**Background**

Beginners who fly from a phone want a small craft for the living room and for calm evenings outdoors. The cheap ones drift, and they are thrown away when a motor wears out. We need a palm-sized quadcopter with headlights that is easy to fly and can be repaired.

**Goals**

- Hold height and place hands off, up to 3 m above a floor.
- Fly for 9 minutes on a 3.7 V battery, at a mean draw of 13.5 W.
- Weigh 54 g ready to fly, and lift a 9 g accessory as well.
- Show two white headlights forward.
- Let the user change the battery by hand, and charge it in the craft from a micro-USB plug (6.85 x 1.8 mm).
- Let the user replace a worn motor without soldering.
- Stop all rotors on command, or when one is blocked.

**Constraints**

- At most 170 x 170 x 40 mm, over the turning propellers.
- Survive a 0.5 m drop onto a hard floor with the accessory on. Dry weather only.
- Existing accessories clip on top. They need a centre rib 2.7 mm wide at its foot, a hook 1.9 mm wide at its foot, 8.1 mm to each side, and behind these three lugs 1.7 mm wide at the same 8.1 mm spacing.
- The battery's enclosure must be of a plastic rated V-0 for flame.
- 200,000 a year, at a factory cost of 30 dollars or less.
- The maker produces plastic toys with electronics. Its tools may have four side slides at most. Its final line works by hand and does no soldering; boards and battery packs arrive ready.

## Design

**Thrust, current and 54 grams**

I begin with what I can't mould lighter. Four coreless motors of 8.5 x 20 mm weigh 4 x 4.9 = 19.6 g and a 550 mAh pouch cell 11.5 g. With sensors, sockets and plugs the bought parts come to 33 g. That leaves 21 g for all mouldings, boards and screws, which is tight. I size the rotors for 60 g, so each hovers at 15 gf, and for 69 g with the accessory.

Brushless motors would last longer, but each needs a three-phase bridge of six switches, 24 in all. A brushed motor needs one MOSFET. The cost aim decides for brushed, driving the propeller directly, and the wear is answered by making motors replaceable.

The 170 mm limit would allow 80 mm propellers at a 90 mm pitch. A 67 mm propeller asks about 1.5 mN m at 28 gf and 22,000 rpm. For the same thrust torque grows roughly with diameter, so 80 mm asks 1.5 x 80 / 67 = 1.8 mN m. At 0.72 mN m/A plus 0.1 A idle that is 2.6 A a motor, or 10.4 A for four. The cell gives 20 x 0.55 = 11 A and the battery contacts carry 10 A. I take 67 mm propellers on an 86 mm square, which leaves 19 mm between neighbouring tip circles.

Full thrust then draws 1.5 / 0.72 + 0.1 = 2.2 A a motor. The board ends each pulse at 2.4 A, where the motor gives 0.72 x 2.3 = 1.66 mN m, a tenth more than needed. All four at the limit, with 0.3 A for the electronics and 0.055 A for the lamps, make 10.0 A. From a 3.7 V cell I expect 21,400 rpm, and so 4 x 28 x (21.4 / 22)² = 106 gf. Each shaft runs in two sintered bronze bushes, 13.9 mm apart between centres.

**Arms that pass under the blades**

One upright arm for each motor is the obvious frame. A web 2.2 mm thick and 10 mm high is (10 / 2.2)² = 21 times softer sideways than upright, and a drop on one corner loads it sideways too. So each motor hangs on two upright trusses that meet at its cup 19 to 28 degrees apart and brace each other. The side trusses meet at posts, and an arched bulkhead joins the posts across the body. Over the blades' sweep the top rails stay more than 4 mm below the tips.

Flat arms cut from sheet would need separate motor holders, a roof for the battery bay and a latch. At 200,000 a year I mould all of these in one PA6 frame. PA6 is tough, and it bends repeatedly in the latch. The eight trusses have thin webs, sunk from outside, with two windows each. All of them open forward, rearward, left or right, so the four permitted slides form them. The accessory rib, hooks and lugs stand on the bay's roof and the bulkhead.

Glue would hold the motors, but then a worn one costs a frame. Twelve ribs in each cup grip the lowest 4 mm of the can at 8.4 mm, and only guide it at 8.54 mm above. I estimate 70 N to draw a motor, still to be tested. A bridge under the end cap takes the push when a propeller is pressed on.

**What looks down, and where the battery goes**

A barometer alone is disturbed by the rotors' gusts, so an ultrasonic transducer measures height and a small camera measures drift over the floor. Both must look down. A battery hatch in the belly would compete with them for that face. The pack therefore slides in from the rear, above the main board. It rests on ledges of the cradle at 14.8 mm above the floor, and meets three contact blades at the front. A triangle on its lid stands about 1 mm into the latch's window. Lifting the latch should take about 4 N at the thumb tab, an estimate to be tested.

The cradle is PA6, because its walls must spring aside when the board is snapped in. Nose shell and belly are PC-ABS, for a good surface, with walls of about 1 mm. The nose is drawn along its length, so all its openings run out toward the front or the rear. The transducer floats in a TPE sleeve, clear of the board, and foam covers the barometer.

Two 3 mm white LEDs stand 17.8 mm apart on a board in the nose, behind metallised ABS reflectors. The same board lights the PC eyes.

The propellers are PA6, with one mould for each hand. The feet are TPE and push into the cups. The processor's shield is stamped from 0.3 mm nickel silver. The battery case is PC-ABS V0 in two halves, welded by ultrasound so that no screws take room from the cell.

**Leads, plugs and the order of work**

Each motor has two 0.6 mm leads. Its plug drops on edge through a 1.9 mm slit in the cup, and the leads run in a groove of 1.4 x 1.45 mm under the side truss, behind small lips. The leads enter the cradle through a notch on each side. Motor plugs have two poles, the transducer's three and the lamps' four, so unlike plugs can't change places.

The line works from the frame outward:

1. Lamp board, cradle, eyes and reflectors go into the nose shell.
2. The nose lifts into the frame from below and takes two screws.
3. The main board snaps into the cradle from below.
4. Motors press in from above, then the feet from below, and the plugs are mated.
5. The belly, with button, foam and transducer, closes on six screws.
6. Propellers are pressed on and the pack slides in.

All nine screws are the same 1.4 x 6 mm. To change a motor, the user pulls the propeller and the foot, takes off the belly, unplugs the leads and draws the can upward with the tool that comes with the spare.

**Verdicts**

- Size: met. 86 + 67 = 153 mm each way over the turning blades, and 34.3 mm high at the hubs.
- Mass: missed. The craft comes to 60 g against 54 g. Thinner shells would save some of it, but our moulds need about 1 mm to fill. The buyer must be asked whether 60 g will do, and more with a larger cell.
- 9 g accessory: to be tested. I expect 106 / 69 = 1.5 times the weight from a 3.7 V cell, and less as it empties.
- 9 minutes at 13.5 W: missed. 0.55 x 3.7 / 13.5 = 0.151 h, or 9.0 minutes, but only if the cell is emptied. There is no reserve. A landing needs one, so the cell must grow, by an amount still to be worked out; pack, bay and mass grow with it.
- Holding height and place: to be tested.
- Headlights: met, two.
- Battery change by hand: the way out is clear; the latch force is to be tested.
- Charging by micro-USB in the craft: met. The socket opens 7.5 - 2 x 0.29 = 6.92 mm wide and 2.45 - 2 x 0.29 = 1.87 mm high, for a plug of 6.85 x 1.8 mm. The socket's mouth is flush with the beam above it, both 25.3 + 1.2 = 26.5 mm behind the craft's middle. With the mouth 0.5 mm further in, a thick plug body could touch the beam before the plug is home. A computer port gives the cell 0.4 A, so a charge takes at least 0.55 / 0.4 = 1.4 h; a wall supply gives 1.4 A.
- Motor change without soldering: to be tested. The plugs spare the soldering, but 70 N is a hard pull for fingers. So spare motors come with a hand tool that draws the old can and pushes in the new one, at some cost.
- Stopping the rotors: the processor takes the gate drive away, and pull-downs hold the MOSFETs off; to be tested.
- 0.5 m drop: to be tested. With the accessory it is 0.069 x 9.81 x 0.5 = 0.34 J, perhaps on one corner.
- Dry weather: met; the craft has no seals, and this use asks for none.
- Accessory mount: met, 2.7 mm at the rib's foot, 1.9 mm at the hooks' feet, 1.7 mm lugs and 8.1 mm spacing.
- V-0 battery case: the grade is rated; its rating at the 1.05 mm wall is to be tested.
- Four slides, and no soldering on the final line: met.
- Cost: not costed. Parts, moulding and handwork must be priced against the 30 dollars before release. Brushed motors, one frame moulding, a single screw size and snap or press fits serve it.

The electrical margin is my thinnest. The 10.0 A peak equals the rating of the contacts and the fuse. That leaves them no reserve, so either both need a higher rating or the motors a lower limit, to be settled with the new cell. The pack's protection may open anywhere from 12 to 23 A, so the fuse has to back it. But a 10 A fuse can carry 12 A for minutes and the cell bears only 11 A, so a partial short could overheat it. The protection needs a shunt and a narrower threshold, to be worked out.

The model that follows has neither the larger cell nor this reserve and protection yet, nor the motor tool. What comes next:

1. Get the buyer's answer on mass, then choose the cell and refit pack and bay. Release waits for this.
2. Set the protection's threshold for that cell, and with it the rating of contacts and fuse or the motors' limit. Release waits for this too.
3. Design the motor tool and try it on the frame. Release waits for this too, as the cups' grip may have to change.
4. Price parts, moulding and handwork against the 30 dollars. Release waits for this too.

Several figures of the bought electronics must still be confirmed against their data sheets.

design.py (build123d, millimetres) builds the pieces and their assembly, and ends with product, the parts list, where each made piece names the folder of its shop programs. Its other words: bodies: what moves as one, the first standing still; joins: how the copies of a body hold; joints: a tree, each at 0 in the pose drawn; after: joints that move first; holds_by: the pair that keeps a setting, or hand, or load; stops: copies that meet at the end of a range; followers: pushed along until they touch; cables: drawn only; order: each copy with the way it comes from, and how far; show: about six seconds of the product at work; set: formed after fitting; comes_out: pulls right out; limbs: a latch, tab or flap that bends as part of its piece; yearly: how many are made in a year; spec: the ratings, loads, sizes and flows of such a product; drives: what moves each axis; balances: it walks, flies, swims or balances. Part 1 of 2:

FILE: design.py
"""Palm-sized quadcopter with headlights. The nose points to -y, the craft's left side is +x."""

import math
from functools import cache

from build123d import *


DRAFT = 0.8
LEAN = math.tan(math.radians(DRAFT))
ON_BASE = (Align.CENTER, Align.CENTER, Align.MIN)
FROM_TOP = (Align.CENTER, Align.CENTER, Align.MAX)

# Rotors: place, angle of the blade from +x, and hand (1 turns anticlockwise from above)
ARM = 43
ROTORS = {"front left": (ARM, -ARM, 128, -1), "front right": (-ARM, -ARM, 51, 1),
          "rear right": (-ARM, ARM, 133, -1), "rear left": (ARM, ARM, 46, 1)}

# Coreless motor, from its base
MOTOR_D, MOTOR_L, MOTOR_Z = 8.5, 20, 6.4
SHAFT_D, SHAFT_END = 1.0, 25
CAN_WALL, CAP_L = 0.35, 2.2
COIL_D, COIL_BORE, COIL_Z, COIL_L = 7.5, 6.5, 3.6, 15.2
MAGNET_D, MAGNET_Z, MAGNET_L = 6.2, 5.6, 13
TUBE_D, TUBE_Z, NECK_H, BUSH_D, BUSH_L = 2.6, 5.0, 0.4, 2.0, 1.5

# Propeller, from the underside of its hub. Blade rows: radius, chord in plan, rise across the chord, thickness
HUB_D, HUB_H, HUB_Z = 4.5, 7, 27.3
HUB_BORE = 0.95  # across the flats of a square bore, whose corners take what the shaft displaces
BLADE_Z, BLADE_EDGE, CAMBER = 4.2, 0.35, 0.035
BLADE = [(0.8, 3.5, 2.8, 1.1), (5, 5.7, 2.9, 0.95), (10, 7.2, 2.75, 0.85), (16, 7.9, 2.45, 0.8),
         (22, 7.4, 2.0, 0.75), (28, 6.0, 1.45, 0.7), (33.5, 4.0, 0.85, 0.65)]
TIP_R = 1.1

# Motor cups and feet
CUP_D, CUP_BORE, CUP_RIBS, CUP_RIB_H = 11, 9.0, 12, 0.5
CUP_GRIP, GRIP_L, CUP_GUIDE = 8.4, 4, 8.54  # the ribs grip the foot of the can and only guide it above, so that about 70 N draw a worn motor
BRIDGE_T, SLIT_W, SLIT_END = 1.3, 1.9, 5.3  # the bridge under the motor's cap, and the slit that its plug passes on edge
CUP_WAIST, CUP_RIM, CUP_RIM_SLOPE = 5.4, 14.9, 17
FOOT_D, FOOT_H, FOOT_STEM, FOOT_BARB, CUP_FLOOR = 7.6, 1.6, 3.4, 4.2, 0.9

# Trusses. All their undersides lie in one plane that falls from the side posts to the cups.
POST = (21.5, 6)
KEEL_Z, KEEL_SLOPE = 9.7, 0.185
# ends in plan, thickness at the foot, the way its outer face looks; then (along, height) from the cup
TRUSSES = {
    "front": dict(cup=(38, -ARM), root=(0, -15.3), thick=2.2, out=(0, -1, 0), web=0,
                  top=[(-1.5, 15.9), (28, 25.6), (36, 28.2), (48, 30.3)],
                  recess=[(2.4, 9.0), (26.4, 12.8), (28.1, 22.0), (28.1, 24.2), (2.4, 16.1)],
                  windows=[[(4, 10.1), (10.5, 11.2), (16.1, 19.2), (4, 15.3)],
                           [(14.6, 11.9), (25.4, 13.6), (27.1, 22.8), (20.8, 20.8)]]),
    "front side": dict(cup=(ARM, -38), root=POST, thick=2.7, out=(1, 0, 0), web=-0.15,
                       top=[(-2, 14.7), (49.7, 24.4)],
                       recess=[(2.6, 8.2), (46, 11.6), (46.4, 22.7), (2.6, 14.5)],
                       windows=[[(4.4, 8.9), (19, 10.0), (25, 17.6), (4.4, 13.7)],
                                [(24, 10.4), (43.8, 12.0), (44.6, 21.2), (30.2, 18.5)]]),
    "rear side": dict(cup=(ARM, 38), root=POST, thick=2.7, out=(1, 0, 0), web=-0.15,
                      top=[(-2, 14.7), (39.4, 24.4)],
                      recess=[(2.8, 8.2), (35.2, 11.6), (35.6, 22.5), (2.8, 14.8)],
                      windows=[[(5, 8.9), (14.4, 9.9), (19.8, 17.7), (5, 14.2)],
                               [(19, 10.4), (32.8, 11.9), (34, 21.1), (25.3, 19.0)]]),
    "rear": dict(cup=(38, ARM), root=(7.6, 20), thick=2.2, out=(0, 1, 0), web=0,
                 top=[(-1.5, 15.9), (40, 29.9)],
                 recess=[(2.4, 9.0), (28.2, 13.0), (28.2, 24.7), (2.4, 16.1)],
                 windows=[[(3.8, 10.0), (9.8, 11.0), (16.1, 19.3), (3.8, 15.2)],
                          [(14, 11.7), (27.3, 13.7), (27.3, 23.1), (21.6, 21.2)]]),
}
WINDOW_R = 0.5
GROOVE_W, GROOVE_H = 1.4, 1.45  # for the motor leads, under the side trusses
KEEPERS, KEEPER_L, KEEPER_W = (0.3, 0.7), 4, 0.22  # pairs of lips, at these shares of the groove, each half a twist of the leads long

# Battery pack, from the middle of its lower front edge
PACK_W, PACK_L, PACK_H, PACK_SEAM, PACK_WALL, PACK_R = 26.4, 44, 9.2, 4.0, 1.05, 2.2
PACK_Y, PACK_Z, PACK_PLAY, PACK_HEADROOM = -19.5, 14.8, 0.2, 0.3
CATCH_Y, CATCH_L, CATCH_W, CATCH_H = 38, 2.6, 6.4, 1.4
PACK_FIN_X, PACK_FIN_Y = 5.9, 24
CONTACT_X, CONTACT_PITCH, CONTACT_Z = -6.1, 2, 2.4
RIDGE_W, RIDGE_H, BEAD_T = 0.6, 0.32, 0.15  # the lid's energy director, and the bead that it melts down to
RECEPTACLE = (6.4, 4.6, 2.75)
CELL = (24, 35, 6.5)  # new; the case leaves it 0.1 for its tape and 0.5, or 8%, to swell
CELL_Y, CELL_TAB_X = 6.6, (-9.6, 9.6)
GUARD_BOARD, GUARD_Z = (23.8, 6.6), 4.5
BAY_X = PACK_W / 2 + PACK_PLAY
BAY_FLOOR, BAY_ROOF = PACK_Z, PACK_Z + PACK_H + PACK_HEADROOM

# Middle of the frame: openings and outlines as (x, z), plans as (x, y), side views as (y, z)
NECK = [(15.0, 5), (14.75, 22.6), (12.3, 25.5), (10, 26.45), (7.2, 27.25), (1.6, 28.55), (0, 28.6)]
CHEEK_WAY = [(9.05, 5), (9.15, 27.8), (9.9, 27.7), (14.0, 26.75), (16.7, 23.5), (16.95, 5)]
ARCH = [(0, 31.2), (4, 31.05), (8.2, 30.5), (14.6, 28.2), (22, 24.15)]
CHEEK_WAY_R = 0.5
BULKHEAD = [(0, 2.0), (8, 2.4), (21.6, 5.1), (21.6, 7.1), (8, 4.5), (0, 4.1)]
WING_Z = 11.2
WIRE_GATE = (4.2, 7.4)
SPINE_W = 2.7
SPINE = [(-13.8, BAY_ROOF), (-14.8, 28.7), (-14.8, 30.0), (-3.2, 30.9), (-2.4, 30.2), (-2.1, BAY_ROOF)]
HOOK_X, HOOK_W = 8.1, 1.9
HOOK, HOOK_R = [(-5.4, BAY_ROOF), (-5.2, 28.4), (-3.9, 30.3), (-1.95, 30.3), (-1.7, BAY_ROOF)], 1.0
LUG_W, LUG_OUT, LUG_Z = 1.7, 1.5, (26.4, 29.7)
ROOF_T, ROOF_Y = 0.9, -5.4
FIN_X, FIN_T = 6.9, 1.5
FIN = [(3.5, BAY_ROOF), (3.5, 30.55), (20.3, 29.2), (20.3, BAY_ROOF)]
LATCH_W, LATCH_T, LATCH_ROOT, LATCH_KNEE, LATCH_TIP, LATCH_LIFT = 9.6, 1.6, 4.2, 20.2, (25.2, 29.2), 6.5
LATCH_PRELOAD = 0.15
BEAM_Y, BEAM_T, BEAM_TOP = 25.3, 1.2, BAY_FLOOR - PACK_PLAY
BEAM = [(0, 12.7), (5, 12.7), (9, 12.2), (14.6, 11.0)]
WING_SCREW, EAR_SCREW, REAR_SCREW = (18.6, 9.0), (16.6, -23.5), (12.0, 20.1)
BOSS_D, PILOT_D, SCREW_HOLE, SCREW_HEAD = 3.1, 1.1, 1.6, 3.0  # for thread-forming screws of 1.4

# Nose shell. Rows: y, crown, then (x, z) of the hood's edge, groove, brow, shoulder, cheekbone, hollow, jaw and chin
SHELL = [
    (-40.7, 21.8, 1.2, 21.75, 1.7, 21.7, 2.2, 21.65, 2.9, 21.6, 4.3, 18.0, 3.8, 16.0, 2.8, 12.3, 2.3, 10.8),
    (-39.7, 22.6, 2.0, 22.5, 2.6, 22.45, 3.4, 22.4, 4.7, 22.25, 5.5, 19.0, 4.9, 16.8, 3.9, 12.3, 3.2, 10.55),
    (-38.4, 23.3, 2.9, 23.1, 3.5, 22.95, 4.6, 22.95, 6.3, 22.8, 6.9, 19.6, 5.8, 17.7, 5.0, 12.3, 4.2, 10.45),
    (-37.0, 24.8, 4.3, 24.05, 4.9, 23.4, 6.0, 23.5, 7.8, 23.3, 8.4, 20.1, 7.1, 18.3, 6.3, 12.3, 5.3, 10.4),
    (-34.3, 26.4, 6.4, 25.0, 7.1, 24.1, 8.4, 24.45, 10.1, 24.0, 11.1, 20.9, 9.7, 18.9, 8.8, 12.3, 7.3, 10.35),
    (-30.5, 27.5, 7.0, 25.95, 7.7, 24.85, 9.1, 25.35, 11.3, 24.6, 12.9, 21.7, 12.1, 19.2, 11.6, 12.3, 9.6, 10.3),
    (-27.0, 28.0, 7.1, 26.45, 7.8, 25.4, 9.3, 25.85, 12.0, 24.95, 14.0, 22.2, 13.5, 19.2, 13.2, 12.3, 11.3, 10.25),
    (-22.0, 28.35, 7.15, 26.9, 7.9, 26.15, 9.4, 26.35, 12.5, 25.35, 15.3, 22.7, 14.95, 18.9, 14.3, 12.3, 12.0, 10.15),
    (-15.0, 28.6, 7.2, 27.3, 8.0, 27.0, 9.5, 26.85, 13.0, 25.8, 15.9, 23.0, 15.3, 18.6, 14.6, 12.3, 12.3, 10.05),
    (3.0, 29.3, 7.3, 28.0, 8.1, 27.7, 9.6, 27.4, 13.8, 26.5, 16.4, 23.3, 15.65, 18.2, 14.9, 12.3, 12.6, 9.8),
    (24.0, 29.55, 7.4, 28.25, 8.2, 27.95, 9.7, 27.65, 13.95, 26.7, 16.65, 23.35, 15.9, 18.15, 15.15, 12.3, 12.8, 9.55),
]
FACE_Y, NOSE_ROWS, SHELL_WALL, NOSE_END, CHEEK_Z = SHELL[0][0], 9, 0.95, -25.6, 18.2
FACE_PANEL, PANEL_DEPTH, GATE_Z = [(2.45, 21.1), (3.75, 18), (1.9, 11.35)], 0.2, 16.4
DIMPLE_D, DIMPLE_DEPTH, SPINE_DIMPLE_Y = 1.7, 0.2, -13.2  # in the face, round the gate, and on the spine
CREST = [(-38.9, 22.4), (-37, 25.0), (-34.3, 26.55), (-30.5, 27.6), (-25, 28.15), (-14, 28.45)]
CREST_W = 2.0
TOP_OPENING = [(0, -15.1), (6.7, -20), (6.9, -15), (7.9, -13.5), (8.05, -5.7), (9.3, -5.7), (9.6, 19.3), (13.3, 22.5), (20, 22.5)]
CHEEK_EDGE = [(NOSE_END, CHEEK_Z), (11, 18.6), (15.5, 22.3), (25, 26)]
LAMP_X, LAMP_Z, POD_Y, POD_SEAM = 8.9, 15.2, -39.3, -35.2
POD_D = 6.55
REFLECTOR_D, REFLECTOR_L, REFLECTOR_BORE = 4.75, 1.6, 2.5
LED_D, LED_PLAY, LED_Y = 3.0, 0.25, POD_Y + REFLECTOR_L + 0.5  # the LED stands 0.2 behind the reflector, loose in a tapered hole
GILLS = [(12.0, 13.55, 13.6), (12.4, 13.75, 15.2), (12.0, 13.75, 16.8)]  # x at the pod, x at the neck, z
EYE_X, EYE_Z, EYE_TILT, EYE_W, EYE_H, EYE_L, EYE_FLOOR, EYE_SEAT = 7.4, 21.6, 20, 3.1, 1.8, 2.4, -34.5, -33
EYE_SOCKET = [(4.9, 19.3), (10.7, 21.3), (9.9, 23.6), (4.7, 22.0)]
BOARD_T = 0.8
LAMP_BOARD_Y, LAMP_SCREW_Z = -31.4, 18.3
LAMP_BOARD = [(0, 12.2), (9.4, 12.2), (10.4, 13.2), (10.4, 17.4), (10, 18.4), (10, 21.8), (9, 23.3), (0, 23.3)]
LAMP_WIRE_X, LAMP_WIRE_Z, PLUG_PITCH = 5.0, 13.5, 1.2

SEAM_Z, CRADLE_X, CRADLE_Y, CRADLE_WALL = 9.6, 14.5, (-25.4, 22.6), 1.0
CRADLE_WING = [(14.0, 0.8), (20.5, 3.9), (20.4, 4.6), (14.0, 3.45)]
CRADLE_LUG = [(14.0, 7.35), (20.2, 7.35), (20.4, 9.6), (19.5, 10.8), (14.0, 10.8)]
CRADLE_EAR = [(13.8, -25.2), (17.3, -25.2), (18.2, -24.3), (18.2, -22.7), (17.4, -21.8), (13.8, -19.6)]
LEDGE_X, TAB_W, TAB_T = 11.6, 4.8, 1.0
BOARD_Z, BOARD_X, BOARD_Y, TONGUE_X, TONGUE_Y = 12.5, 13.1, (-24.2, 21.3), 5.0, 25.0
BOARD_TOP = BOARD_Z + BOARD_T
BOARD_SCREW, COLLAR_H = (10.9, -21.9), 0.9  # the belly's boss narrows to a collar, clear of the header's solder
BOARD_NOTCH = [v - BOSS_D / 2 - 0.3 for v in REAR_SCREW]
CLIP_Y, CLIP_L, CLIP_BARB = -9, 3, 0.35  # the barbs that hold the board until the belly is on
BELLY_WALL, BELLY_X = 1.0, 14.0
BELLY_WING = [(12, -0.2), (21.6, 4.4), (21.6, 9.4), (20, 11.6), (12, 11.6)]
WING_PAD_Z, HEAD_SINK, FRONT_HEAD_Z, REAR_HEAD_Z = 8.1, 0.6, 10.7, 8.3
HUMP = [(-35.5, 4.0, 9.2), (-30, 6.2, 8.3), (-24, 7.2, 7.2), (-17, 8.4, 6.2), (-10, 8.6, 5.9), (-3, 8.0, 6.6), (4.6, 7.2, 8.2)]  # y, half width, z
TONGUE_Z = 10.15
SUMP_X, SUMP_Y, SUMP_Z = 10.3, (3.6, 18), 7.9
SONAR_Y, SONAR_D, SONAR_L, SONAR_Z, SONAR_PINS = -11.3, 9.9, 7, 4.1, 5
SLEEVE_D, SLEEVE_BORE, SLEEVE_L = 11.5, 9.7, 3.5
CAMERA_Y, CAMERA_W, CAMERA_H = -1.2, 6, 4.2
SHIELD_Y, SHIELD_W, SHIELD_H, SHIELD_T = 10.2, 12.6, 2.2, 0.3
SHIELD_VENTS, SHIELD_VENT_D, SHIELD_NOTCH = [(-3, -3), (3, -3), (3, 3), (-3, 3)], 1.5, 2.6
BAROMETER, BAROMETER_SIZE, FOAM_W, FOAM_T, FOAM_R = (10.1, -9.8), (2.5, 2, 0.95), 5, 2.5, 0.8
FOAM_Z = SEAM_Z + 0.2
USB_MOUTH, USB = BEAM_Y + BEAM_T, (7.5, 5.6, 2.45)  # micro-USB type B, for a plug of 6.85 x 1.8; flush with the beam, so that a thick plug body clears it
USB_LEGS = [(3.5, 2.55, 0.5, 1.15), (2.5, 5.25, 0.85, 0.55)]  # slots for its shell's legs: x, depth behind the mouth, width and length
BUTTON, BUTTON_D, BUTTON_PLAY, BUTTON_Z, BUTTON_GUIDE_Z = (-5.4, 0.2), 2.5, 0.2, 6.4, 7.5  # beside the camera
FLANGE_D, FLANGE_T, FLANGE_Z = 3.9, 1.0, 9.4
SWITCH, SWITCH_TIP, PLUNGER_D, SWITCH_TRAVEL = (2.5, 3.0, 1.2), 1.6, 1.5, 0.15  # B3U-1000P
BUTTON_TRAVEL = round(BOARD_Z - SWITCH_TIP - FLANGE_Z - FLANGE_T + SWITCH_TRAVEL, 2)
SOCKET_X, SOCKET_Y, SOCKET_L, SOCKET_H = 10.0, (-1.4, 12.2), 4.5, 1.55  # Pico-EZmate
LAMP_SOCKET, SONAR_SOCKET, HEADER_Y = (3.2, -20.0), (-9.4, -13.4), -21.4
SONAR_POLES = 3  # the third stays empty, so that the sonar's plug and a motor's can't change places
WIRE_D, WIRE_HOLE, PIN_HOLE, BLADE_HOLE, LED_PITCH = 0.6, 0.6, 0.9, 1.1, 2.54  # 28 AWG leads
SCREW_L = 6


def keel(x):
    """Height of the trusses' underside."""
    return KEEL_Z + (POST[0] - min(abs(x), ARM)) * KEEL_SLOPE


def both_sides(half):
    """A half outline and its mirror image about x = 0, as one outline."""
    return [*half, *[(-x, v) for x, v in reversed(half) if x]]


def handed(shapes):
    return [*shapes, *(s.mirror(Plane.YZ) for s in shapes)]


def outline(points, plane=Plane.XY, radius=0, corners=None):
    """The radius rounds the given corners, or all."""
    face = Face(Wire.make_polygon([Vector(*p) for p in points]))
    blended = [v for v in face.vertices() if any(math.dist((v.X, v.Y), p) < 1e-6 for p in corners or points)] if radius else []
    return plane * (face.fillet_2d(radius, blended) if radius else face)


def prism(points, axis, start, end, radius=0, corners=None):
    """An outline drawn along an axis: (y, z) along x, (x, z) along y, (x, y) along z."""
    plane = {"x": Plane.YZ.offset(start), "y": Plane.XZ.offset(-start), "z": Plane.XY.offset(start)}[axis]
    return Solid.extrude(outline(points, plane, radius, corners), [(end - start) * (a == axis) for a in "xyz"])


def inset(points, by):
    """A closed outline with every side moved inward."""
    turn = math.copysign(1, sum(a[0] * b[1] - b[0] * a[1] for a, b in zip(points, [*points[1:], points[0]])))
    moved = []
    for k, p in enumerate(points):
        a, b = (Vector(*p) - Vector(*points[k - 1])).normalized(), (Vector(*points[(k + 1) % len(points)]) - Vector(*p)).normalized()
        step = Vector(-a.Y - b.Y, a.X + b.X) * (turn * by / (1 + a.dot(b)))
        moved.append((p[0] + step.X, p[1] + step.Y))
    return moved


def drafted(points, start, end, draft=DRAFT):
    """A plan drawn from one height to another, narrowing by the draft as it goes."""
    far = inset(points, abs(end - start) * math.tan(math.radians(draft)))
    return Solid.make_loft([outline(p, Plane.XY.offset(z)).outer_wire() for p, z in ((points, start), (far, end))], ruled=True)


def rectangle(x0, x1, y0, y1):
    return [(x0, y0), (x1, y0), (x1, y1), (x0, y1)]


def turned(profile):
    """A solid of revolution about z from (radius, z)."""
    return Solid.revolve(outline(profile, Plane.XZ), 360, Axis.Z)


def row_at(rows, place):
    """The row at any place, on smooth curves that pass through the given rows and never overshoot them."""
    rates = [[(v - u) / (b[0] - a[0]) for u, v in zip(a, b)] for a, b in zip(rows, rows[1:])]
    slopes = [rates[0], *([2 * p * q / (p + q) if p * q > 0 else 0 for p, q in zip(a, b)] for a, b in zip(rates, rates[1:])), rates[-1]]
    k = max(0, min(sum(r[0] <= place for r in rows) - 1, len(rows) - 2))
    h = rows[k + 1][0] - rows[k][0]
    t = (place - rows[k][0]) / h
    return [(1 + 2 * t) * (1 - t) ** 2 * a + t * (1 - t) ** 2 * h * p + t * t * (3 - 2 * t) * b + t * t * (t - 1) * h * q
            for a, b, p, q in zip(rows[k], rows[k + 1], slopes[k], slopes[k + 1])]


def even_rows(rows, count):
    return [row_at(rows, rows[0][0] + (rows[-1][0] - rows[0][0]) * k / (count - 1)) for k in range(count)]


def eased(points, y, ease):
    """A section (x, z) at y whose corners are blended over the given shares of their sides."""
    corners = [Vector(x, y, z) for x, z in points]
    ends = [(p + (corners[k - 1] - p) * ease[k][0], p, p + (corners[(k + 1) % len(corners)] - p) * ease[k][1]) for k, p in enumerate(corners)]
    edges = []
    for (a, p, b), after in zip(ends, [*ends[1:], ends[0]]):
        if (a - b).length:
            edges.append(Edge.make_bezier(a, p, b))
        edges.append(Edge.make_line(b, after[0]))
    return Wire(edges)


def disc(x, y, z, diameter):
    """A circle that faces the nose."""
    return Wire.make_circle(diameter / 2, Plane((x, y, z), x_dir=(-1, 0, 0), z_dir=(0, 1, 0)))


# ---------------------------------------------------------------- frame

def truss_plane(truss, outward=0):
    """The upright plane of a truss: x runs from the cup to the root, y is the height."""
    along = (Vector(*truss["root"]) - Vector(*truss["cup"])).normalized()
    normal = along.cross(Vector(0, 0, 1))
    shift = normal * math.copysign(1, normal.dot(Vector(truss["out"]))) * outward
    return Plane(Vector(*truss["cup"]) + shift, x_dir=along, z_dir=normal)


def truss_wall(truss):
    plane, top, half = truss_plane(truss), truss["top"], truss["thick"] / 2
    plan = [tuple(plane.from_local_coords((s, 0, n)))[:2] for s, n in rectangle(top[0][0], top[-1][0], -half, half)]
    sky = outline([(top[0][0] - 1, top[0][1]), *top, (top[-1][0] + 1, top[-1][1]), (top[-1][0] + 1, 40), (top[0][0] - 1, 40)], plane.offset(-3))
    return drafted(plan, 5, 32).cut(Solid.extrude(sky, plane.z_dir * 6))


def truss_openings(truss, reach):
    """The sunk web and the two windows, which a slide forms from outside."""
    plane, out = truss_plane(truss, truss["web"]), Vector(truss["out"])
    recess = Solid.extrude(outline(truss["recess"], plane, WINDOW_R), out * reach)
    return [recess, *(Solid.extrude(outline(w, plane, WINDOW_R).moved(Location(out * -1.8)), out * 3) for w in truss["windows"])]


def under_keel(lift=0, start=-1):
    return prism([(start, -20), (start, KEEL_Z + (POST[0] - start) * KEEL_SLOPE + lift), (ARM, keel(ARM) + lift), (90, keel(ARM) + lift), (90, -20)], "y", -90, 90)


def cup_place(y):
    """A cup on the left side, its +y toward the side truss."""
    return Location((ARM, math.copysign(ARM, y), 0), 180 * (y > 0))


def wire_groove(truss):
    """The plug drops on edge through the slit in the cup's taper; the leads go on in the groove."""
    plane, length, half = truss_plane(truss), math.dist(truss["cup"], truss["root"]), GROOVE_W / 2
    side = [(-1, 0), (-1, keel(ARM) + GROOVE_H), (0.6, keel(ARM) + GROOVE_H), (length, KEEL_Z + GROOVE_H), (length, 0)]
    groove = Solid.extrude(outline(side, plane.offset(-half)), plane.z_dir * GROOVE_W)
    slit = cup_place(truss["cup"][1]) * prism(rectangle(-SLIT_W / 2, SLIT_W / 2, BRIDGE_T / 2, SLIT_END), "z", 0, keel(ARM) + GROOVE_H)
    slope = (plane.x_dir * length + Vector(0, 0, KEEL_Z - keel(ARM))) / length
    lip = [(half + 0.1, -0.05), (half - KEEPER_W, 0.1), (half - KEEPER_W, 0.25), (half + 0.1, 0.55)]
    lips = [Solid.extrude(outline([plane.from_local_coords((0, keel(ARM) + z, side * n)) + slope * (share * length - KEEPER_L / 2) for n, z in lip]), slope * KEEPER_L)
            for share in KEEPERS for side in (1, -1)]
    return groove.fuse(slit).cut(*lips)


def wire_gate():
    return prism([(18, WIRE_GATE[0]), (22.3, WIRE_GATE[0]), (21.9, POST[1]), (22.4, WIRE_GATE[1]), (18, WIRE_GATE[1])], "z", 0, WING_Z)


def cup_hollow():
    """Under the motor: room for the leads' bend, and the hole that takes the foot. A bridge backs the cap, and so the shaft, when a propeller is pressed on."""
    floor, half = FOOT_H + CUP_FLOOR, SLIT_W / 2
    room = turned([(0, 0), (FOOT_STEM / 2 + 0.3, 0), (FOOT_STEM / 2 + 0.3, FOOT_H), (FOOT_STEM / 2, FOOT_H + 0.3), (FOOT_STEM / 2, floor),
                   (3.1, floor), (3.8, MOTOR_Z - 1), (3.85, MOTOR_Z + 1), (0, MOTOR_Z + 1)])
    bridge = drafted(rectangle(-CUP_D / 2, CUP_D / 2, -BRIDGE_T / 2, BRIDGE_T / 2), FOOT_H, MOTOR_Z)
    funnel = prism(both_sides([(half - 0.1, floor - 0.5), (half + 0.5, floor + 0.1)]), "y", 1, 2.75)
    return room.cut(bridge).fuse(funnel, under_bridge())


def under_bridge():
    """Room for the foot's stem and barb."""
    return prism(rectangle(-FOOT_BARB / 2 - 0.1, FOOT_BARB / 2 + 0.1, -BRIDGE_T / 2 - 0.05, BRIDGE_T / 2 + 0.05), "z", 0, FOOT_H + CUP_FLOOR + 1.3)


def rim_plane(drop=0):
    slope = math.radians(CUP_RIM_SLOPE)
    return Plane((0, 0, CUP_RIM - drop), x_dir=(math.cos(slope), 0, -math.sin(slope)), z_dir=(math.sin(slope), 0, math.cos(slope)))


def cup_body():
    with BuildPart() as cup:
        add(turned([(0, FOOT_H), (FOOT_D / 2 + 0.15, FOOT_H), (CUP_D / 2, CUP_WAIST), (CUP_D / 2 - 13 * LEAN, CUP_WAIST + 13), (0, CUP_WAIST + 13)]))
        split(bisect_by=rim_plane(), keep=Keep.BOTTOM)
        fillet(cup.faces().sort_by(Axis.Z)[-1].edges(), 0.3)
    return cup.part


def cup_bore():
    """The motor's seat: the narrow, straight crests of its ribs press on the can, and a lead-in runs round the rim."""
    with BuildPart() as bore:
        with BuildSketch(Plane.XY.offset(MOTOR_Z)):
            Circle(CUP_BORE / 2)
        extrude(amount=12, taper=-0.6)
        with PolarLocations(CUP_BORE / 2, CUP_RIBS, 15):
            add(drafted([(-CUP_RIB_H, 0), (CUP_RIB_H, -2 * CUP_RIB_H), (CUP_RIB_H, 2 * CUP_RIB_H)], MOTOR_Z, MOTOR_Z + 12, 0.6), mode=Mode.SUBTRACT)
        add(turned([(0, MOTOR_Z), (CUP_GRIP / 2, MOTOR_Z), (CUP_GRIP / 2, MOTOR_Z + GRIP_L), (CUP_GUIDE / 2, MOTOR_Z + GRIP_L + 0.5), (CUP_GUIDE / 2 + 0.08, MOTOR_Z + 12), (0, MOTOR_Z + 12)]))
        stretch = 1 / math.cos(math.radians(CUP_RIM_SLOPE))
        add(Solid.make_loft([Wire([Edge.make_ellipse(r * stretch, r, rim_plane(drop))]) for r, drop in ((CUP_GRIP / 2 - 0.1, 0.9), (CUP_BORE / 2 + 0.03, -0.6))]))
        add(cup_hollow())
    return bore.part


def face_y(x):
    """The bulkhead's front face."""
    (x0, y0), (x1, y1) = BULKHEAD[:2] if x <= BULKHEAD[1][0] else BULKHEAD[1:3]
    return y0 + (y1 - y0) * (x - x0) / (x1 - x0) + (LUG_Z[0] - WING_Z) * LEAN


def lug_window(x, top):
    left, right, front = x - LUG_W / 2 - 0.05, x + LUG_W / 2 + 0.05, face_y(x) - LUG_OUT - 0.2
    return prism([(left, front), (right, front), (right, face_y(right) + 0.05), (left, face_y(abs(left)) + 0.05)], "z", 0, top)


def latch():
    """A springy tongue whose window catches the pack's triangle, and its thumb tab."""
    (tip_y, tip_z), half = LATCH_TIP, LATCH_W / 2
    with BuildPart() as tongue:
        add(prism([(LATCH_ROOT - 1, BAY_ROOF), (LATCH_KNEE, BAY_ROOF), (tip_y, tip_z), (tip_y - 0.8, tip_z + 0.75),
                   (LATCH_KNEE - 0.15, BAY_ROOF + LATCH_T), (LATCH_ROOT - 1, BAY_ROOF + LATCH_T)], "x", -half, half))
        fillet(tongue.edges().filter_by(lambda e: abs(e.center().X) > half - 0.01 and e.center().Y > tip_y - 0.6), 1.6)
        rib = [(LATCH_ROOT + 7.5, BAY_ROOF + 0.5), (LATCH_ROOT + 10.5, BAY_ROOF + LATCH_T + 0.4), (LATCH_KNEE - 0.8, BAY_ROOF + LATCH_T + 0.7), (tip_y - 2.2, tip_z - 0.5), (tip_y - 1.9, tip_z - 1.3), (LATCH_KNEE, BAY_ROOF + 0.5)]
        add([prism(rib, "x", side * (half - 0.9), side * half) for side in (1, -1)])
        press = PACK_Z + PACK_H - LATCH_PRELOAD  # two pads damp the pack's rattle; the window alone holds it in
        pad = [(LATCH_KNEE - 3.4, BAY_ROOF + 0.1), (LATCH_KNEE - 2.2, press), (LATCH_KNEE - 1.6, press), (LATCH_KNEE - 0.2, BAY_ROOF + 0.1)]
        add([prism(pad, "x", side * (half - 1), side * half) for side in (1, -1)])
        back = PACK_Y + CATCH_Y + 0.1
        add(prism(both_sides([(0.5, back - CATCH_L - 0.5), (CATCH_W / 2 + 0.3, back - 0.5), (CATCH_W / 2 + 0.3, back)]), "z", 20, 27), mode=Mode.SUBTRACT)
    return tongue.part


def rib_along_y(side_view, x, width, radius=0):
    """An upright rib with draft, standing on the roof of the bay."""
    return prism(side_view, "x", x - width, x + width, radius, side_view[1:-1]) & drafted(rectangle(x - width / 2, x + width / 2, -30, 30), BAY_ROOF - 1, 32)


def pack_way(end=30, start=10):
    return prism(both_sides([(BAY_X + 0.3, 5), (BAY_X + 0.05, BAY_ROOF)]), "y", start, end)


def pilot_holes():
    """For the screws through the cradle's wing and ear."""
    return [Pos(*WING_SCREW, WING_Z) * turned([(0, -3), (0.75, -3), (0.75, 0), (PILOT_D / 2, 0.3), (PILOT_D / 2, 4.3), (0, 4.3)]),
            Pos(*EAR_SCREW, SEAM_Z) * turned([(0, -3), (0.75, -3), (0.75, 2), (PILOT_D / 2, 2.3), (PILOT_D / 2, SCREW_L + 0.7), (0, SCREW_L + 0.7)])]


@cache
def closed_frame():
    """The frame with its trusses still solid."""
    with BuildPart() as frame:
        # four trusses a side, and the boss for the cradle's ear
        add([truss_wall(t) for t in TRUSSES.values()])
        with Locations((*EAR_SCREW, SEAM_Z)):
            Cone(BOSS_D / 2, BOSS_D / 2 - 0.1, SCREW_L + 1.5, align=ON_BASE)
        add(drafted(rectangle(EAR_SCREW[0] - 1.2, EAR_SCREW[0] + 0.8, EAR_SCREW[1] - 3.4, EAR_SCREW[1]), SEAM_Z, 13.4))
        add(under_keel(), mode=Mode.SUBTRACT)
        add(prism(both_sides(NECK), "y", -30, -10), mode=Mode.SUBTRACT)
        add(pack_way(), mode=Mode.SUBTRACT)
        add(drafted(rectangle(-FIN_X - 8 * LEAN, FIN_X + 8 * LEAN, 10, 30), BAY_ROOF + 8, BAY_ROOF - 1), mode=Mode.SUBTRACT)
        # arched bulkhead, with the way for the shell's cheek and the boss for the wing screw
        bulkhead = drafted([(-1, BULKHEAD[0][1]), *BULKHEAD[1:5], (-1, BULKHEAD[5][1])], WING_Z, 32)
        add(bulkhead & prism([*ARCH, (22, 5), *CHEEK_WAY[:0:-1], (CHEEK_WAY[1][0] - 0.05, BAY_ROOF), (0, BAY_ROOF)], "y", 0, 9, CHEEK_WAY_R, [CHEEK_WAY[1], *CHEEK_WAY[3:5]]))
        with Locations((*WING_SCREW, WING_Z)):
            Cone(BOSS_D / 2, BOSS_D / 2 - 0.1, 5.2, align=ON_BASE)
        add(drafted(rectangle(WING_SCREW[0] - 0.6, WING_SCREW[0] + 0.6, 5.6, WING_SCREW[1]), WING_Z, WING_Z + 5))
        # roof of the bay with the accessory mount: spine, hook and lugs
        add(prism([(0, ROOF_Y), (HOOK_X + 0.9, ROOF_Y), (HOOK_X + 0.9, 3.4), (0, 3.4)], "z", BAY_ROOF, BAY_ROOF + ROOF_T))
        add([rib_along_y(SPINE, 0, SPINE_W), rib_along_y(HOOK, HOOK_X, HOOK_W, HOOK_R), rib_along_y(FIN, FIN_X + FIN_T / 2, FIN_T)])
        for x in (0, HOOK_X):
            add(lug_window(x, BAY_ROOF + ROOF_T + 0.1), mode=Mode.SUBTRACT)
            y, (low, high) = face_y(x), LUG_Z
            chin = (y - LUG_OUT - 0.04, low + 0.2)
            add(prism([(y + 0.4, low), chin, (y - LUG_OUT + 0.1, high - 0.3), (y + 0.4, high)], "x", x - LUG_W / 2, x + LUG_W / 2, LUG_OUT - 0.2, [chin]))
        with Locations((0, SPINE_DIMPLE_Y, SPINE[2][1] + 0.1 - DIMPLE_DEPTH)):
            Cone(DIMPLE_D / 2 - 0.1, DIMPLE_D / 2 + 0.2, 1, align=ON_BASE, mode=Mode.SUBTRACT)
        add(latch())
        # beam under the pack's mouth
        add(prism([*BEAM, (BEAM[-1][0], BEAM_TOP), (0, BEAM_TOP)], "y", BEAM_Y, BEAM_Y + BEAM_T))
        # motor cups
        with Locations((ARM, -ARM), (ARM, ARM)):
            add(cup_body())
        with Locations(cup_place(-ARM), cup_place(ARM)):
            add(cup_bore(), mode=Mode.SUBTRACT)
        add([wire_groove(TRUSSES["front side"]), wire_groove(TRUSSES["rear side"]), wire_gate(), *pilot_holes()], mode=Mode.SUBTRACT)
        split(bisect_by=Plane.YZ)
        mirror(about=Plane.YZ)
    return frame.part


@cache
def make_frame():
    with BuildPart() as frame:
        add(closed_frame())
        add(handed([opening for truss in TRUSSES.values() for opening in truss_openings(truss, 3)]), mode=Mode.SUBTRACT)
    return frame.part


# ---------------------------------------------------------------- nose shell

def shell_section(row, wall=0):
    y, crown, corners = row[0], row[1], list(zip(row[2::2], row[3::2]))
    if wall:
        points = inset(both_sides([(0, crown - 0.4), corners[1], *corners[3:]]), wall)
        return eased(points, y + 1, [(0.8, 0.8), *[(0, 0)] * 12])
    ease = [(0.1, 0.3), (0.3, 0.3), (0.3, 0.15), (0.15, 0.12), (0.12, 0.15), (0.3, 0.1), (0.1, 0.4), (0.4, 0.05)]
    return eased(both_sides([(0, crown), *corners]), y, [(0.8, 0.8), *ease, *[e[::-1] for e in ease[::-1]]])


@cache
def shell_loft(wall=0):
    """The nose flows; the cheeks behind it are straight."""
    nose = Solid.make_loft([shell_section(r, wall) for r in even_rows(SHELL[:NOSE_ROWS], 18)])
    return nose.fuse(Solid.make_loft([shell_section(r, wall) for r in SHELL[NOSE_ROWS - 1:]], ruled=True))


def eye_plane(y):
    tilt = math.radians(EYE_TILT)
    return Plane((EYE_X, y, EYE_Z), x_dir=(math.cos(tilt), 0, math.sin(tilt)), z_dir=(0, -1, 0))


def eye_prism(width, height, start, end):
    return Solid.extrude(outline(rectangle(-width / 2, width / 2, -height / 2, height / 2), eye_plane(start), 0.3), (0, end - start, 0))


def eye_socket(grow=0, floor=EYE_FLOOR):
    mouth = inset(EYE_SOCKET, -grow)
    return Solid.make_loft([outline(p, Plane.XZ.offset(-y)).outer_wire() for p, y in ((inset(mouth, -0.1), FACE_Y), (inset(mouth, 0.1), floor))], ruled=True)


@cache
def shell_skin():
    """The outside, as one solid: crest, lamp pods and gills on the loft."""
    crest = Solid.make_loft([eased(both_sides([(CREST_W / 2, z), (CREST_W / 2 + 0.45, z - 1.4)]), y, [(0.2, 0.3), (0, 0), (0, 0), (0.3, 0.2)]) for y, z in even_rows(CREST, 12)])
    pod = Solid.make_loft([disc(LAMP_X, POD_Y, LAMP_Z, POD_D - 0.6), disc(LAMP_X, POD_Y + 0.3, LAMP_Z, POD_D), disc(LAMP_X, POD_SEAM, LAMP_Z, POD_D + 0.15),
                           disc(LAMP_X, POD_SEAM + 0.3, LAMP_Z, POD_D + 0.55), disc(LAMP_X + 0.4, NOSE_END + 1, LAMP_Z - 0.2, 8.9)], ruled=True)
    gills = [Solid.make_loft([disc(near, POD_SEAM + 0.8, z, 0.5), disc(far, NOSE_END + 0.5, z, 1.2)]) for near, far, z in GILLS]
    return shell_loft().fuse(crest, *handed([pod])).fuse(*handed(gills))


def shell_front_pockets():
    """The face's sunk panel, the eye sockets and the reflectors' seats, open to the front."""
    seat = Plane((LAMP_X, POD_Y, LAMP_Z), z_dir=(0, 1, 0)) * turned([(0, -1), (REFLECTOR_D / 2 + 0.1, -1), (REFLECTOR_D / 2 + 0.1, 0), (REFLECTOR_D / 2, 0.3),
                                                                    (REFLECTOR_D / 2, REFLECTOR_L + 0.3), (0, REFLECTOR_L + 0.3)])
    panel = prism(both_sides(FACE_PANEL), "y", FACE_Y - 1, FACE_Y + PANEL_DEPTH, 0.4)
    dimple = Plane((0, FACE_Y + PANEL_DEPTH, GATE_Z), z_dir=(0, 1, 0)) * turned([(0, -0.1), (DIMPLE_D / 2 + 0.1, -0.1), (DIMPLE_D / 2 - 0.2, DIMPLE_DEPTH), (0, DIMPLE_DEPTH)])
    return [panel.fuse(dimple), *handed([eye_socket(), eye_prism(EYE_W, EYE_H, EYE_FLOOR - 0.5, EYE_SEAT), seat])]


@cache
def shell_room():
    """All that is open to the rear: the hollow, the openings above and below, the lamp holes and the screw's pilot."""
    pod = Solid.make_loft([disc(LAMP_X, POD_Y + REFLECTOR_L + 1.2, LAMP_Z, 4.3), disc(LAMP_X + 0.4, NOSE_END + 0.5, LAMP_Z - 0.2, 6.9)])
    lamp = Solid.make_loft([disc(LAMP_X, POD_Y + REFLECTOR_L, LAMP_Z, LED_D + 2 * LED_PLAY), disc(LAMP_X, POD_SEAM, LAMP_Z, LED_D + 4 * LED_PLAY)])
    eye = eye_prism(EYE_W - 0.8, EYE_H - 0.2, EYE_SEAT - 0.2, LAMP_BOARD_Y - 0.5)
    seat = Plane((0, LAMP_BOARD_Y, LAMP_SCREW_Z), z_dir=(0, -1, 0))
    boss = seat * turned([(0, 0), (BOSS_D / 2, 0), (BOSS_D / 2 + 0.15, 9), (0, 9)])
    pilot = seat * turned([(0, -1), (0.75, -1), (0.75, 0), (PILOT_D / 2, 0.3), (PILOT_D / 2, 5), (0, 5)])
    face = prism(rectangle(-8, 8, 5, 30), "y", FACE_Y - 1, FACE_Y + PANEL_DEPTH + 1)
    room = shell_loft(SHELL_WALL).cut(face).fuse(*handed([pod])).cut(boss, *handed([eye_socket(0.85, EYE_SEAT + 0.8)]))
    top = prism(both_sides([*TOP_OPENING, (20, 30)]), "z", 22, 35)
    bottom = prism([*CHEEK_EDGE, (30, CHEEK_EDGE[-1][1]), (30, 5), (NOSE_END, 5)], "x", -20, 20)
    return room.fuse(top, bottom).fuse(pilot, *handed([lamp, eye]))


@cache
def make_shell():
    with BuildPart() as shell:
        add(shell_skin())
        add(shell_room(), mode=Mode.SUBTRACT)
        add(shell_front_pockets(), mode=Mode.SUBTRACT)
    return shell.part


# ---------------------------------------------------------------- propeller

def blade_line(row, hand):
    """Trailing edge, middle and leading edge of a blade section."""
    radius, chord, rise, _ = row
    return [Vector(radius, hand * chord * t / 2, BLADE_Z + rise * t / 2 + CAMBER * chord * (0.5 - t * t)) for t in (-1, 0, 1)]


def blade(hand):
    sections = []
    for row in even_rows(BLADE, 12):
        faces = [[p + Vector(0, 0, side * t / 2) for p, t in zip(blade_line(row, hand), (BLADE_EDGE, row[3], BLADE_EDGE))] for side in (1, -1)]
        sections.append(Wire([Edge.make_three_point_arc(*faces[0]), Edge.make_line(faces[0][2], faces[1][2]),
                              Edge.make_three_point_arc(*faces[1][::-1]), Edge.make_line(faces[1][0], faces[0][0])]))
    tip, half = BLADE[-1][0], BLADE[-1][1] / 2
    corners = [prism([(tip + 0.1, side * (half - TIP_R * 0.8)), (tip - TIP_R * 0.3, side * (half - TIP_R * 0.15)), (tip - TIP_R * 1.3, side * (half + 0.45)), (tip + 0.1, side * (half + 0.45))], "z", 0, HUB_H)
               for side in (1, -1)]
    return Solid.make_loft(sections).cut(*corners)


def hub_bore():
    depth = MOTOR_Z + SHAFT_END - HUB_Z
    half = HUB_BORE / 2
    lead_in = turned([(0, -1), (0.8, -1), (0.8, 0), (half - 0.05, 0.45), (0, 0.45)])
    return prism(rectangle(-half, half, -half, half), "z", 0, depth, 0.15).fuse(lead_in)


@cache
def propeller(hand):
    with BuildPart() as prop:
        add(turned([(0, 0), (HUB_D / 2 - 0.1, 0), (HUB_D / 2, BLADE_Z), (HUB_D / 2 - 0.05, HUB_H), (0, HUB_H)]))
        fillet(prop.edges().sort_by(Axis.Z)[-1], 1.1)
        fillet(prop.edges().sort_by(Axis.Z)[0], 0.3)
        with PolarLocations(0, 2):
            add(blade(hand))
        add(hub_bore(), mode=Mode.SUBTRACT)
    return prop.part


def make_propeller_cw():
    return propeller(-1)


def make_propeller_ccw():
    return propeller(1)


@cache
def make_foot():
    floor = FOOT_H + CUP_FLOOR
    with BuildPart() as foot:
        with BuildSketch(Plane.XZ):
            with BuildLine():
                Polyline((FOOT_D / 2, FOOT_H), (FOOT_STEM / 2, FOOT_H), (FOOT_STEM / 2, floor), (FOOT_BARB / 2, floor), (FOOT_BARB / 2, floor + 0.3),
                         (FOOT_STEM / 2 - 0.3, floor + 1), (0, floor + 1), (0, 0), (0.8, 0))
                Spline((0.8, 0), (FOOT_D / 2, FOOT_H), tangents=((1, 0), (0.55, 0.85)))
            make_face()
        revolve(axis=Axis.Z)
    return foot.part

# ---------------------------------------------------------------- cradle and belly

def cradle_below():
    """What the core forms from below: the board's room, less the rear screws' bosses, and notches for the leads and the USB socket."""
    front, rear = CRADLE_Y
    pilot = turned([(0, -1), (0.75, -1), (0.75, 0), (PILOT_D / 2, 0.3), (PILOT_D / 2, 4.7), (0, 4.7)])
    rear_pilot = turned([(0, -1), (0.75, -1), (0.75, 0), (PILOT_D / 2, 0.3), (PILOT_D / 2, BAY_FLOOR - SEAM_Z), (0, BAY_FLOOR - SEAM_Z)])
    (x, y), side, back = (v + 0.35 for v in BOARD_NOTCH), BAY_X + 0.05, rear - CRADLE_WALL + 0.1
    room = both_sides([(side, front + CRADLE_WALL - 0.1), (side, y), (x + 0.7, y), (x, y + 0.7), (x, back)])
    grip, flare = 2 * WIRE_D, SEAM_Z + 0.3  # four motor leads are a push fit in each side's notch
    notch = [(POST[1] + u, z) for u, z in both_sides([(grip + 0.3, SEAM_Z - 1), (grip + 0.3, SEAM_Z), (grip, flare), (grip, WING_Z + 0.6)])]
    return [drafted(room, SEAM_Z - 1, BOARD_TOP),
            prism(rectangle(LAMP_SOCKET[0] - 2.2, LAMP_SOCKET[0] + 3.6, front - 0.5, front + 2), "z", SEAM_Z - 1, BOARD_Z + 0.4),
            drafted(rectangle(-TONGUE_X - 0.4, TONGUE_X + 0.4, rear - 2.5, rear + 0.5), SEAM_Z - 1, BOARD_TOP + 0.15),
            *handed([prism(notch, "x", 12, 15), Pos(*BOARD_SCREW, BOARD_TOP) * pilot, Pos(*REAR_SCREW, SEAM_Z) * rear_pilot])]


def clip_windows():
    """Gaps in the ledges, through which the cavity forms the top of each barb."""
    return handed([prism(rectangle(LEDGE_X - 1, BAY_X, CLIP_Y - CLIP_L / 2 - 0.5, CLIP_Y + CLIP_L / 2 + 0.5), "z", BOARD_Z - 0.1, BAY_FLOOR + 1)])


@cache
def make_cradle():
    front, rear = CRADLE_Y
    low, high, tab_y = CHEEK_Z - 0.1, 22.4, LAMP_BOARD_Y + BOARD_T
    with BuildPart() as cradle:
        with BuildSketch(Plane.XY.offset(SEAM_Z)):
            with Locations((0, (front + rear) / 2)):
                RectangleRounded(2 * CRADLE_X, rear - front, 0.6)
        extrude(amount=high - SEAM_Z, taper=DRAFT)
        add(prism([(front - 1, low), (8, low), (12, high), (12, high + 1), (front - 1, high + 1)], "x", -16, 16), mode=Mode.SUBTRACT)
        # the bay, with a ledge for the pack on each side
        add(drafted(rectangle(-BAY_X - 0.15, BAY_X + 0.15, front - 2, rear + 2), high + 1, BAY_FLOOR), mode=Mode.SUBTRACT)
        x, y = (v + 0.2 for v in BOARD_NOTCH)
        add(prism(both_sides([(LEDGE_X, PACK_Y - 0.4), (LEDGE_X, y - 1), (x - 0.8, y + 0.4), (x - 0.8, rear - 2)]), "z", BOARD_Z, high, 0.6), mode=Mode.SUBTRACT)
        add(prism(rectangle(CONTACT_X - 3.2, CONTACT_X + 3.2, HEADER_Y - 1.8, PACK_Y + 1), "z", BOARD_Z, high), mode=Mode.SUBTRACT)
        # bosses for the board, ears that lie against the trusses' sloping underside, wings and their lugs
        for side in (1, -1):
            with Locations((side * BOARD_SCREW[0], BOARD_SCREW[1], BOARD_TOP)):
                Cone(BOSS_D / 2, BOSS_D / 2 - 0.1, 5.5, align=ON_BASE)
        add(handed([prism(CRADLE_EAR, "z", SEAM_Z, WING_Z) & under_keel(), drafted(CRADLE_WING, SEAM_Z, low, 0.6), prism(CRADLE_LUG, "z", SEAM_Z, WING_Z)]))
        with Locations(*[(side * x, y, WING_Z) for x, y in (WING_SCREW, EAR_SCREW) for side in (1, -1)]):
            Hole(SCREW_HOLE / 2, 3)
        # bracket that clamps the lamp board to the nose
        add(prism(rectangle(-TAB_W / 2, TAB_W / 2, tab_y + 0.2, front + 1), "z", BOARD_TOP, BAY_FLOOR))
        add(drafted(rectangle(-TAB_W / 2, TAB_W / 2, tab_y - 0.05, tab_y + TAB_T + 0.06), BOARD_TOP, LAMP_SCREW_Z + 2, 0.6) & prism(rectangle(-5, 5, tab_y, 0), "z", 0, 30))
        add(prism([(tab_y + 0.5, BAY_FLOOR - 0.5), (tab_y + 0.5, LAMP_SCREW_Z - 1.7), (front + 1, BAY_FLOOR - 0.5)], "x", -0.4, 0.4))
        with BuildSketch(Plane.XZ.offset(-tab_y + 1)):
            with Locations((0, LAMP_SCREW_Z + 2)):
                SlotCenterToCenter(4, SCREW_HOLE - 0.1, rotation=90)
        extrude(amount=-3, mode=Mode.SUBTRACT)
        add([*cradle_below(), *clip_windows()], mode=Mode.SUBTRACT)
        # the side walls bow out as the board is pushed past these barbs
        tip, top = BOARD_X - CLIP_BARB, BOARD_Z - 0.1
        add(handed([prism([(BAY_X + 0.3, top - 2.2), (tip, top - 0.4), (tip, top), (BAY_X + 0.3, top)], "y", CLIP_Y - CLIP_L / 2, CLIP_Y + CLIP_L / 2)]))
    return cradle.part


def hump(wall=0):
    """The keel of the belly, from the chin past the sonar and the camera."""
    rows = even_rows(HUMP, 12)[2 if wall else 0:]
    top = TONGUE_Z + (0.4 if wall else 0.2)
    return Solid.make_loft([eased(both_sides([((half - wall) * 0.72, z + wall), (half - wall * 1.1, top)]), y, [(0.2, 0.55), (0, 0), (0, 0), (0.55, 0.2)]) for y, half, z in rows])


def belly_parting():
    """All above the seam, which steps up to the nose's floor in front of the cradle."""
    step = CRADLE_Y[0] - 0.2
    return prism([(-90, TONGUE_Z), (step - 0.3, TONGUE_Z), (step, SEAM_Z), (90, SEAM_Z), (90, 60), (-90, 60)], "x", -90, 90)


def belly_outside():
    """What the cavity forms: recesses for the screw heads, the camera's hood, the button's hole and the sonar's mouth."""
    sink = lambda z: turned([(0, 6), (SCREW_HEAD / 2 + 0.1, 6), (SCREW_HEAD / 2, z), (0, z)])
    return [*handed([Pos(*BOARD_SCREW) * sink(FRONT_HEAD_Z), Pos(*WING_SCREW) * sink(WING_PAD_Z + HEAD_SINK)]),
            Pos(*BUTTON) * turned([(0, 5), (BUTTON_D / 2 + 0.9, 5), (BUTTON_D / 2 + 0.9, BUTTON_GUIDE_Z), (BUTTON_D / 2 + BUTTON_PLAY, BUTTON_GUIDE_Z), (BUTTON_D / 2 + BUTTON_PLAY, FLANGE_Z), (0, FLANGE_Z)]),
            Pos(0, CAMERA_Y) * turned([(0, 5), (2.6, 5), (2.3, 6.4), (1.5, 7.6), (1.5, 8.4), (0, 8.4)]),
            Pos(0, SONAR_Y) * turned([(0, 3), (SONAR_D / 2 + 0.5, 3), (SONAR_D / 2 + 0.5, SONAR_Z - 0.2), (SONAR_D / 2 + 0.2, SONAR_Z + 0.1), (SONAR_D / 2 + 0.2, SONAR_Z + 1), (0, SONAR_Z + 1)])]


def belly_inside():
    bore = SLEEVE_D / 2 - 0.05
    seat = Pos(*BUTTON, FLANGE_Z) * turned([(0, 0), (FLANGE_D / 2 + 0.3, 0), (FLANGE_D / 2 + 0.35, 1), (0, 1)])
    return [hump(BELLY_WALL), seat, drafted(rectangle(-SUMP_X + 0.5, SUMP_X - 0.5, SUMP_Y[0] + 0.5, SUMP_Y[1] - 0.5), SEAM_Z + 0.1, SUMP_Z + BELLY_WALL, 30),
            Pos(0, SONAR_Y) * turned([(0, SONAR_Z + 0.7), (bore, SONAR_Z + 0.7), (bore + 0.03, SONAR_Z + 2.2), (bore + 0.4, SONAR_Z + 3), (bore + 0.45, SEAM_Z), (0, SEAM_Z)])]


@cache
def make_belly():
    front, rear = CRADLE_Y
    usb_z = BOARD_Z - USB[2]
    with BuildPart() as belly:
        add(drafted(rectangle(-BELLY_X, BELLY_X, front, rear), SEAM_Z, SEAM_Z - BELLY_WALL, 35))
        add(handed([drafted(BELLY_WING, SEAM_Z, WING_PAD_Z, 12)]))
        add(hump().cut(belly_parting()))
        add(drafted(rectangle(-SUMP_X - 0.6, SUMP_X + 0.6, SUMP_Y[0] - 0.6, SUMP_Y[1] + 0.6), SEAM_Z - 0.2, SUMP_Z, 22))
        with Locations((0, SONAR_Y, SONAR_Z - 0.2)):
            Cone(SLEEVE_D / 2 + 0.75, SLEEVE_D / 2 + 1.7, 5, align=ON_BASE)
        fillet(belly.edges().sort_by(Axis.Z)[0], 0.5)
        # chin round the USB socket
        add(prism(both_sides([(USB[0] / 2 + 0.3, usb_z - 1.2), (TONGUE_X + 0.1, SEAM_Z), (TONGUE_X + 0.05, BOARD_Z)]), "y", rear - 1.6, USB_MOUTH - 0.2))
        add(prism(both_sides([(USB[0] / 2 - 0.6, usb_z - 0.15), (USB[0] / 2 + 0.2, usb_z + 0.6), (USB[0] / 2 + 0.25, BOARD_Z + 1)]), "y", rear - 3, USB_MOUTH), mode=Mode.SUBTRACT)
        add(belly_inside(), mode=Mode.SUBTRACT)
        # pad for the foam, and the guide of the button
        with Locations((*BAROMETER, FOAM_Z)):
            Box(FOAM_W, FOAM_W, 0.5, align=FROM_TOP)
        with Locations((*BUTTON, BUTTON_GUIDE_Z)):
            Cone(BUTTON_D / 2 + 1.25, BUTTON_D / 2 + 1.3, FLANGE_Z - BUTTON_GUIDE_Z, align=ON_BASE)
        # bosses that press the board to the cradle's ledges; at the rear, ribs do so, and carry the chin to the screws beside it
        add(handed([drafted(rectangle(USB[0] / 2 + 0.5, BOARD_NOTCH[0] - 0.2, BOARD_Y[1] - 1.1, BOARD_Y[1]), SEAM_Z - 0.1, BOARD_Z)]))
        for side in (1, -1):
            with Locations((side * BOARD_SCREW[0], BOARD_SCREW[1], SEAM_Z - 0.1)):
                Cone(2.35, 2.3, BOARD_Z - COLLAR_H - SEAM_Z + 0.1, align=ON_BASE)
                Cone(BOSS_D / 2 + 0.1, BOSS_D / 2 + 0.05, BOARD_Z - SEAM_Z + 0.1, align=ON_BASE)
            with Locations((side * REAR_SCREW[0], REAR_SCREW[1], REAR_HEAD_Z)):
                Cone(SCREW_HEAD / 2, SCREW_HEAD / 2 + 0.4, SEAM_Z - REAR_HEAD_Z, align=ON_BASE)
            with Locations(*[(side * x, y, BOARD_Z) for x, y in (BOARD_SCREW, WING_SCREW, REAR_SCREW)]):
                Hole(SCREW_HOLE / 2, 5)
        add(belly_outside(), mode=Mode.SUBTRACT)
    return belly.part


@cache
def make_button():
    """Its flange lies on z = 0, inside the belly."""
    with BuildPart() as button:
        Cylinder(FLANGE_D / 2, FLANGE_T, align=ON_BASE)
        Cylinder(BUTTON_D / 2, FLANGE_Z - BUTTON_Z, align=FROM_TOP)
        fillet(button.edges().sort_by(Axis.Z)[0], 0.5)
    return button.part


@cache
def make_sleeve():
    with BuildPart() as sleeve:
        Cylinder(SLEEVE_D / 2, SLEEVE_L, align=ON_BASE)
        Hole(SLEEVE_BORE / 2)
        chamfer(sleeve.edges().filter_by(GeomType.CIRCLE).sort_by(SortBy.RADIUS)[:2].sort_by(Axis.Z)[-1], 0.3)
    return sleeve.part


@cache
def make_reflector():
    """From its seat toward its mouth."""
    with BuildPart() as reflector:
        with BuildSketch(Plane.XZ):
            bore, outer = REFLECTOR_BORE / 2, REFLECTOR_D / 2 - 0.02
            Polygon((bore, 0), (outer - 0.2, 0), (outer, 0.3), (outer, REFLECTOR_L), (outer - 0.35, REFLECTOR_L), (bore, REFLECTOR_L - 0.9), align=None)
        revolve(axis=Axis.Z)
    return reflector.part


@cache
def make_eye():
    with BuildPart() as eye:
        with BuildSketch():
            RectangleRounded(EYE_W - 0.1, EYE_H - 0.1, 0.32)
        extrude(amount=EYE_L)
        chamfer(eye.faces().sort_by(Axis.Z)[0].edges(), 0.2)
        fillet(eye.faces().sort_by(Axis.Z)[-1].edges(), 0.25)
    return eye.part


# ---------------------------------------------------------------- boards and what sits on them

def main_board_outline():
    (front, rear), (x, y) = BOARD_Y, BOARD_NOTCH
    return both_sides([(BOARD_X - 0.6, front), (BOARD_X, front + 0.6), (BOARD_X, y), (x + 0.8, y), (x, y + 0.8), (x, rear), (TONGUE_X + 0.7, rear), (TONGUE_X, rear + 0.7), (TONGUE_X, TONGUE_Y)])


def contact_places():
    return [CONTACT_X + k * CONTACT_PITCH for k in (-1, 0, 1)]


def plug_pins(count):
    return [(k - (count - 1) / 2) * PLUG_PITCH for k in range(count)]


@cache
def make_main_board():
    with BuildPart() as board:
        add(prism(main_board_outline(), "z", 0, BOARD_T))
        with Locations(*[(side * BOARD_SCREW[0], BOARD_SCREW[1]) for side in (1, -1)]):
            Hole(SCREW_HOLE / 2)
        with Locations(*[(x, HEADER_Y) for x in contact_places()]):
            Hole(BLADE_HOLE / 2)
        with BuildSketch():
            for x, depth, width, length in USB_LEGS:
                with Locations((x, USB_MOUTH - depth), (-x, USB_MOUTH - depth)):
                    SlotOverall(max(width, length), min(width, length), rotation=90 * (length > width))
        extrude(amount=BOARD_T, mode=Mode.SUBTRACT)
    return board.part


@cache
def make_lamp_board():
    """Its y is the craft's height; the parts face the nose."""
    with BuildPart() as board:
        add(prism(both_sides(LAMP_BOARD), "z", 0, BOARD_T))
        with Locations((0, LAMP_SCREW_Z)):
            Hole(SCREW_HOLE / 2)
        with Locations(*[(side * LAMP_X, LAMP_Z + up * LED_PITCH / 2) for side in (1, -1) for up in (1, -1)]):
            Hole(PIN_HOLE / 2)
        with Locations(*[(LAMP_WIRE_X + x, LAMP_WIRE_Z) for x in plug_pins(4)]):
            Hole(WIRE_HOLE / 2)
    return board.part


@cache
def make_guard_board():
    with BuildPart() as board:
        Box(*GUARD_BOARD, BOARD_T, align=ON_BASE)
    return board.part


@cache
def make_shield():
    """Four flanges folded from the lid, which lies on z = 0."""
    flat = SHIELD_W / 2 - 2 * SHIELD_T
    with BuildPart() as shield:
        Box(2 * flat, 2 * flat, SHIELD_T, align=ON_BASE)
        with BuildPart(mode=Mode.PRIVATE) as flange:
            with BuildSketch(Plane.XZ):
                with Locations((flat, 2 * SHIELD_T)):
                    Circle(2 * SHIELD_T)
                    Circle(SHIELD_T, mode=Mode.SUBTRACT)
                    Rectangle(1, 1, align=(Align.MIN, Align.MAX), mode=Mode.INTERSECT)
                with Locations((SHIELD_W / 2, 2 * SHIELD_T)):
                    Rectangle(SHIELD_T, SHIELD_H - 2 * SHIELD_T, align=(Align.MAX, Align.MIN))
            extrude(amount=flat - SHIELD_T, both=True)
        with PolarLocations(0, 4):
            add(flange.part)
        with PolarLocations(flat, 2):  # where the strip's carrier held it
            Box(1, SHIELD_NOTCH, SHIELD_H, align=(Align.MIN, Align.CENTER, Align.MIN), mode=Mode.SUBTRACT)
        with Locations(*SHIELD_VENTS):
            Hole(SHIELD_VENT_D / 2)
    return shield.part


@cache
def make_foam():
    with BuildPart() as foam:
        with BuildSketch():
            RectangleRounded(FOAM_W, FOAM_W, FOAM_R)
        extrude(amount=FOAM_T)
    return foam.part


# Bought parts on a board stand on z = 0, its face.

@cache
def make_barometer():
    with BuildPart() as chip:
        Box(*BAROMETER_SIZE, align=ON_BASE)
    return chip.part
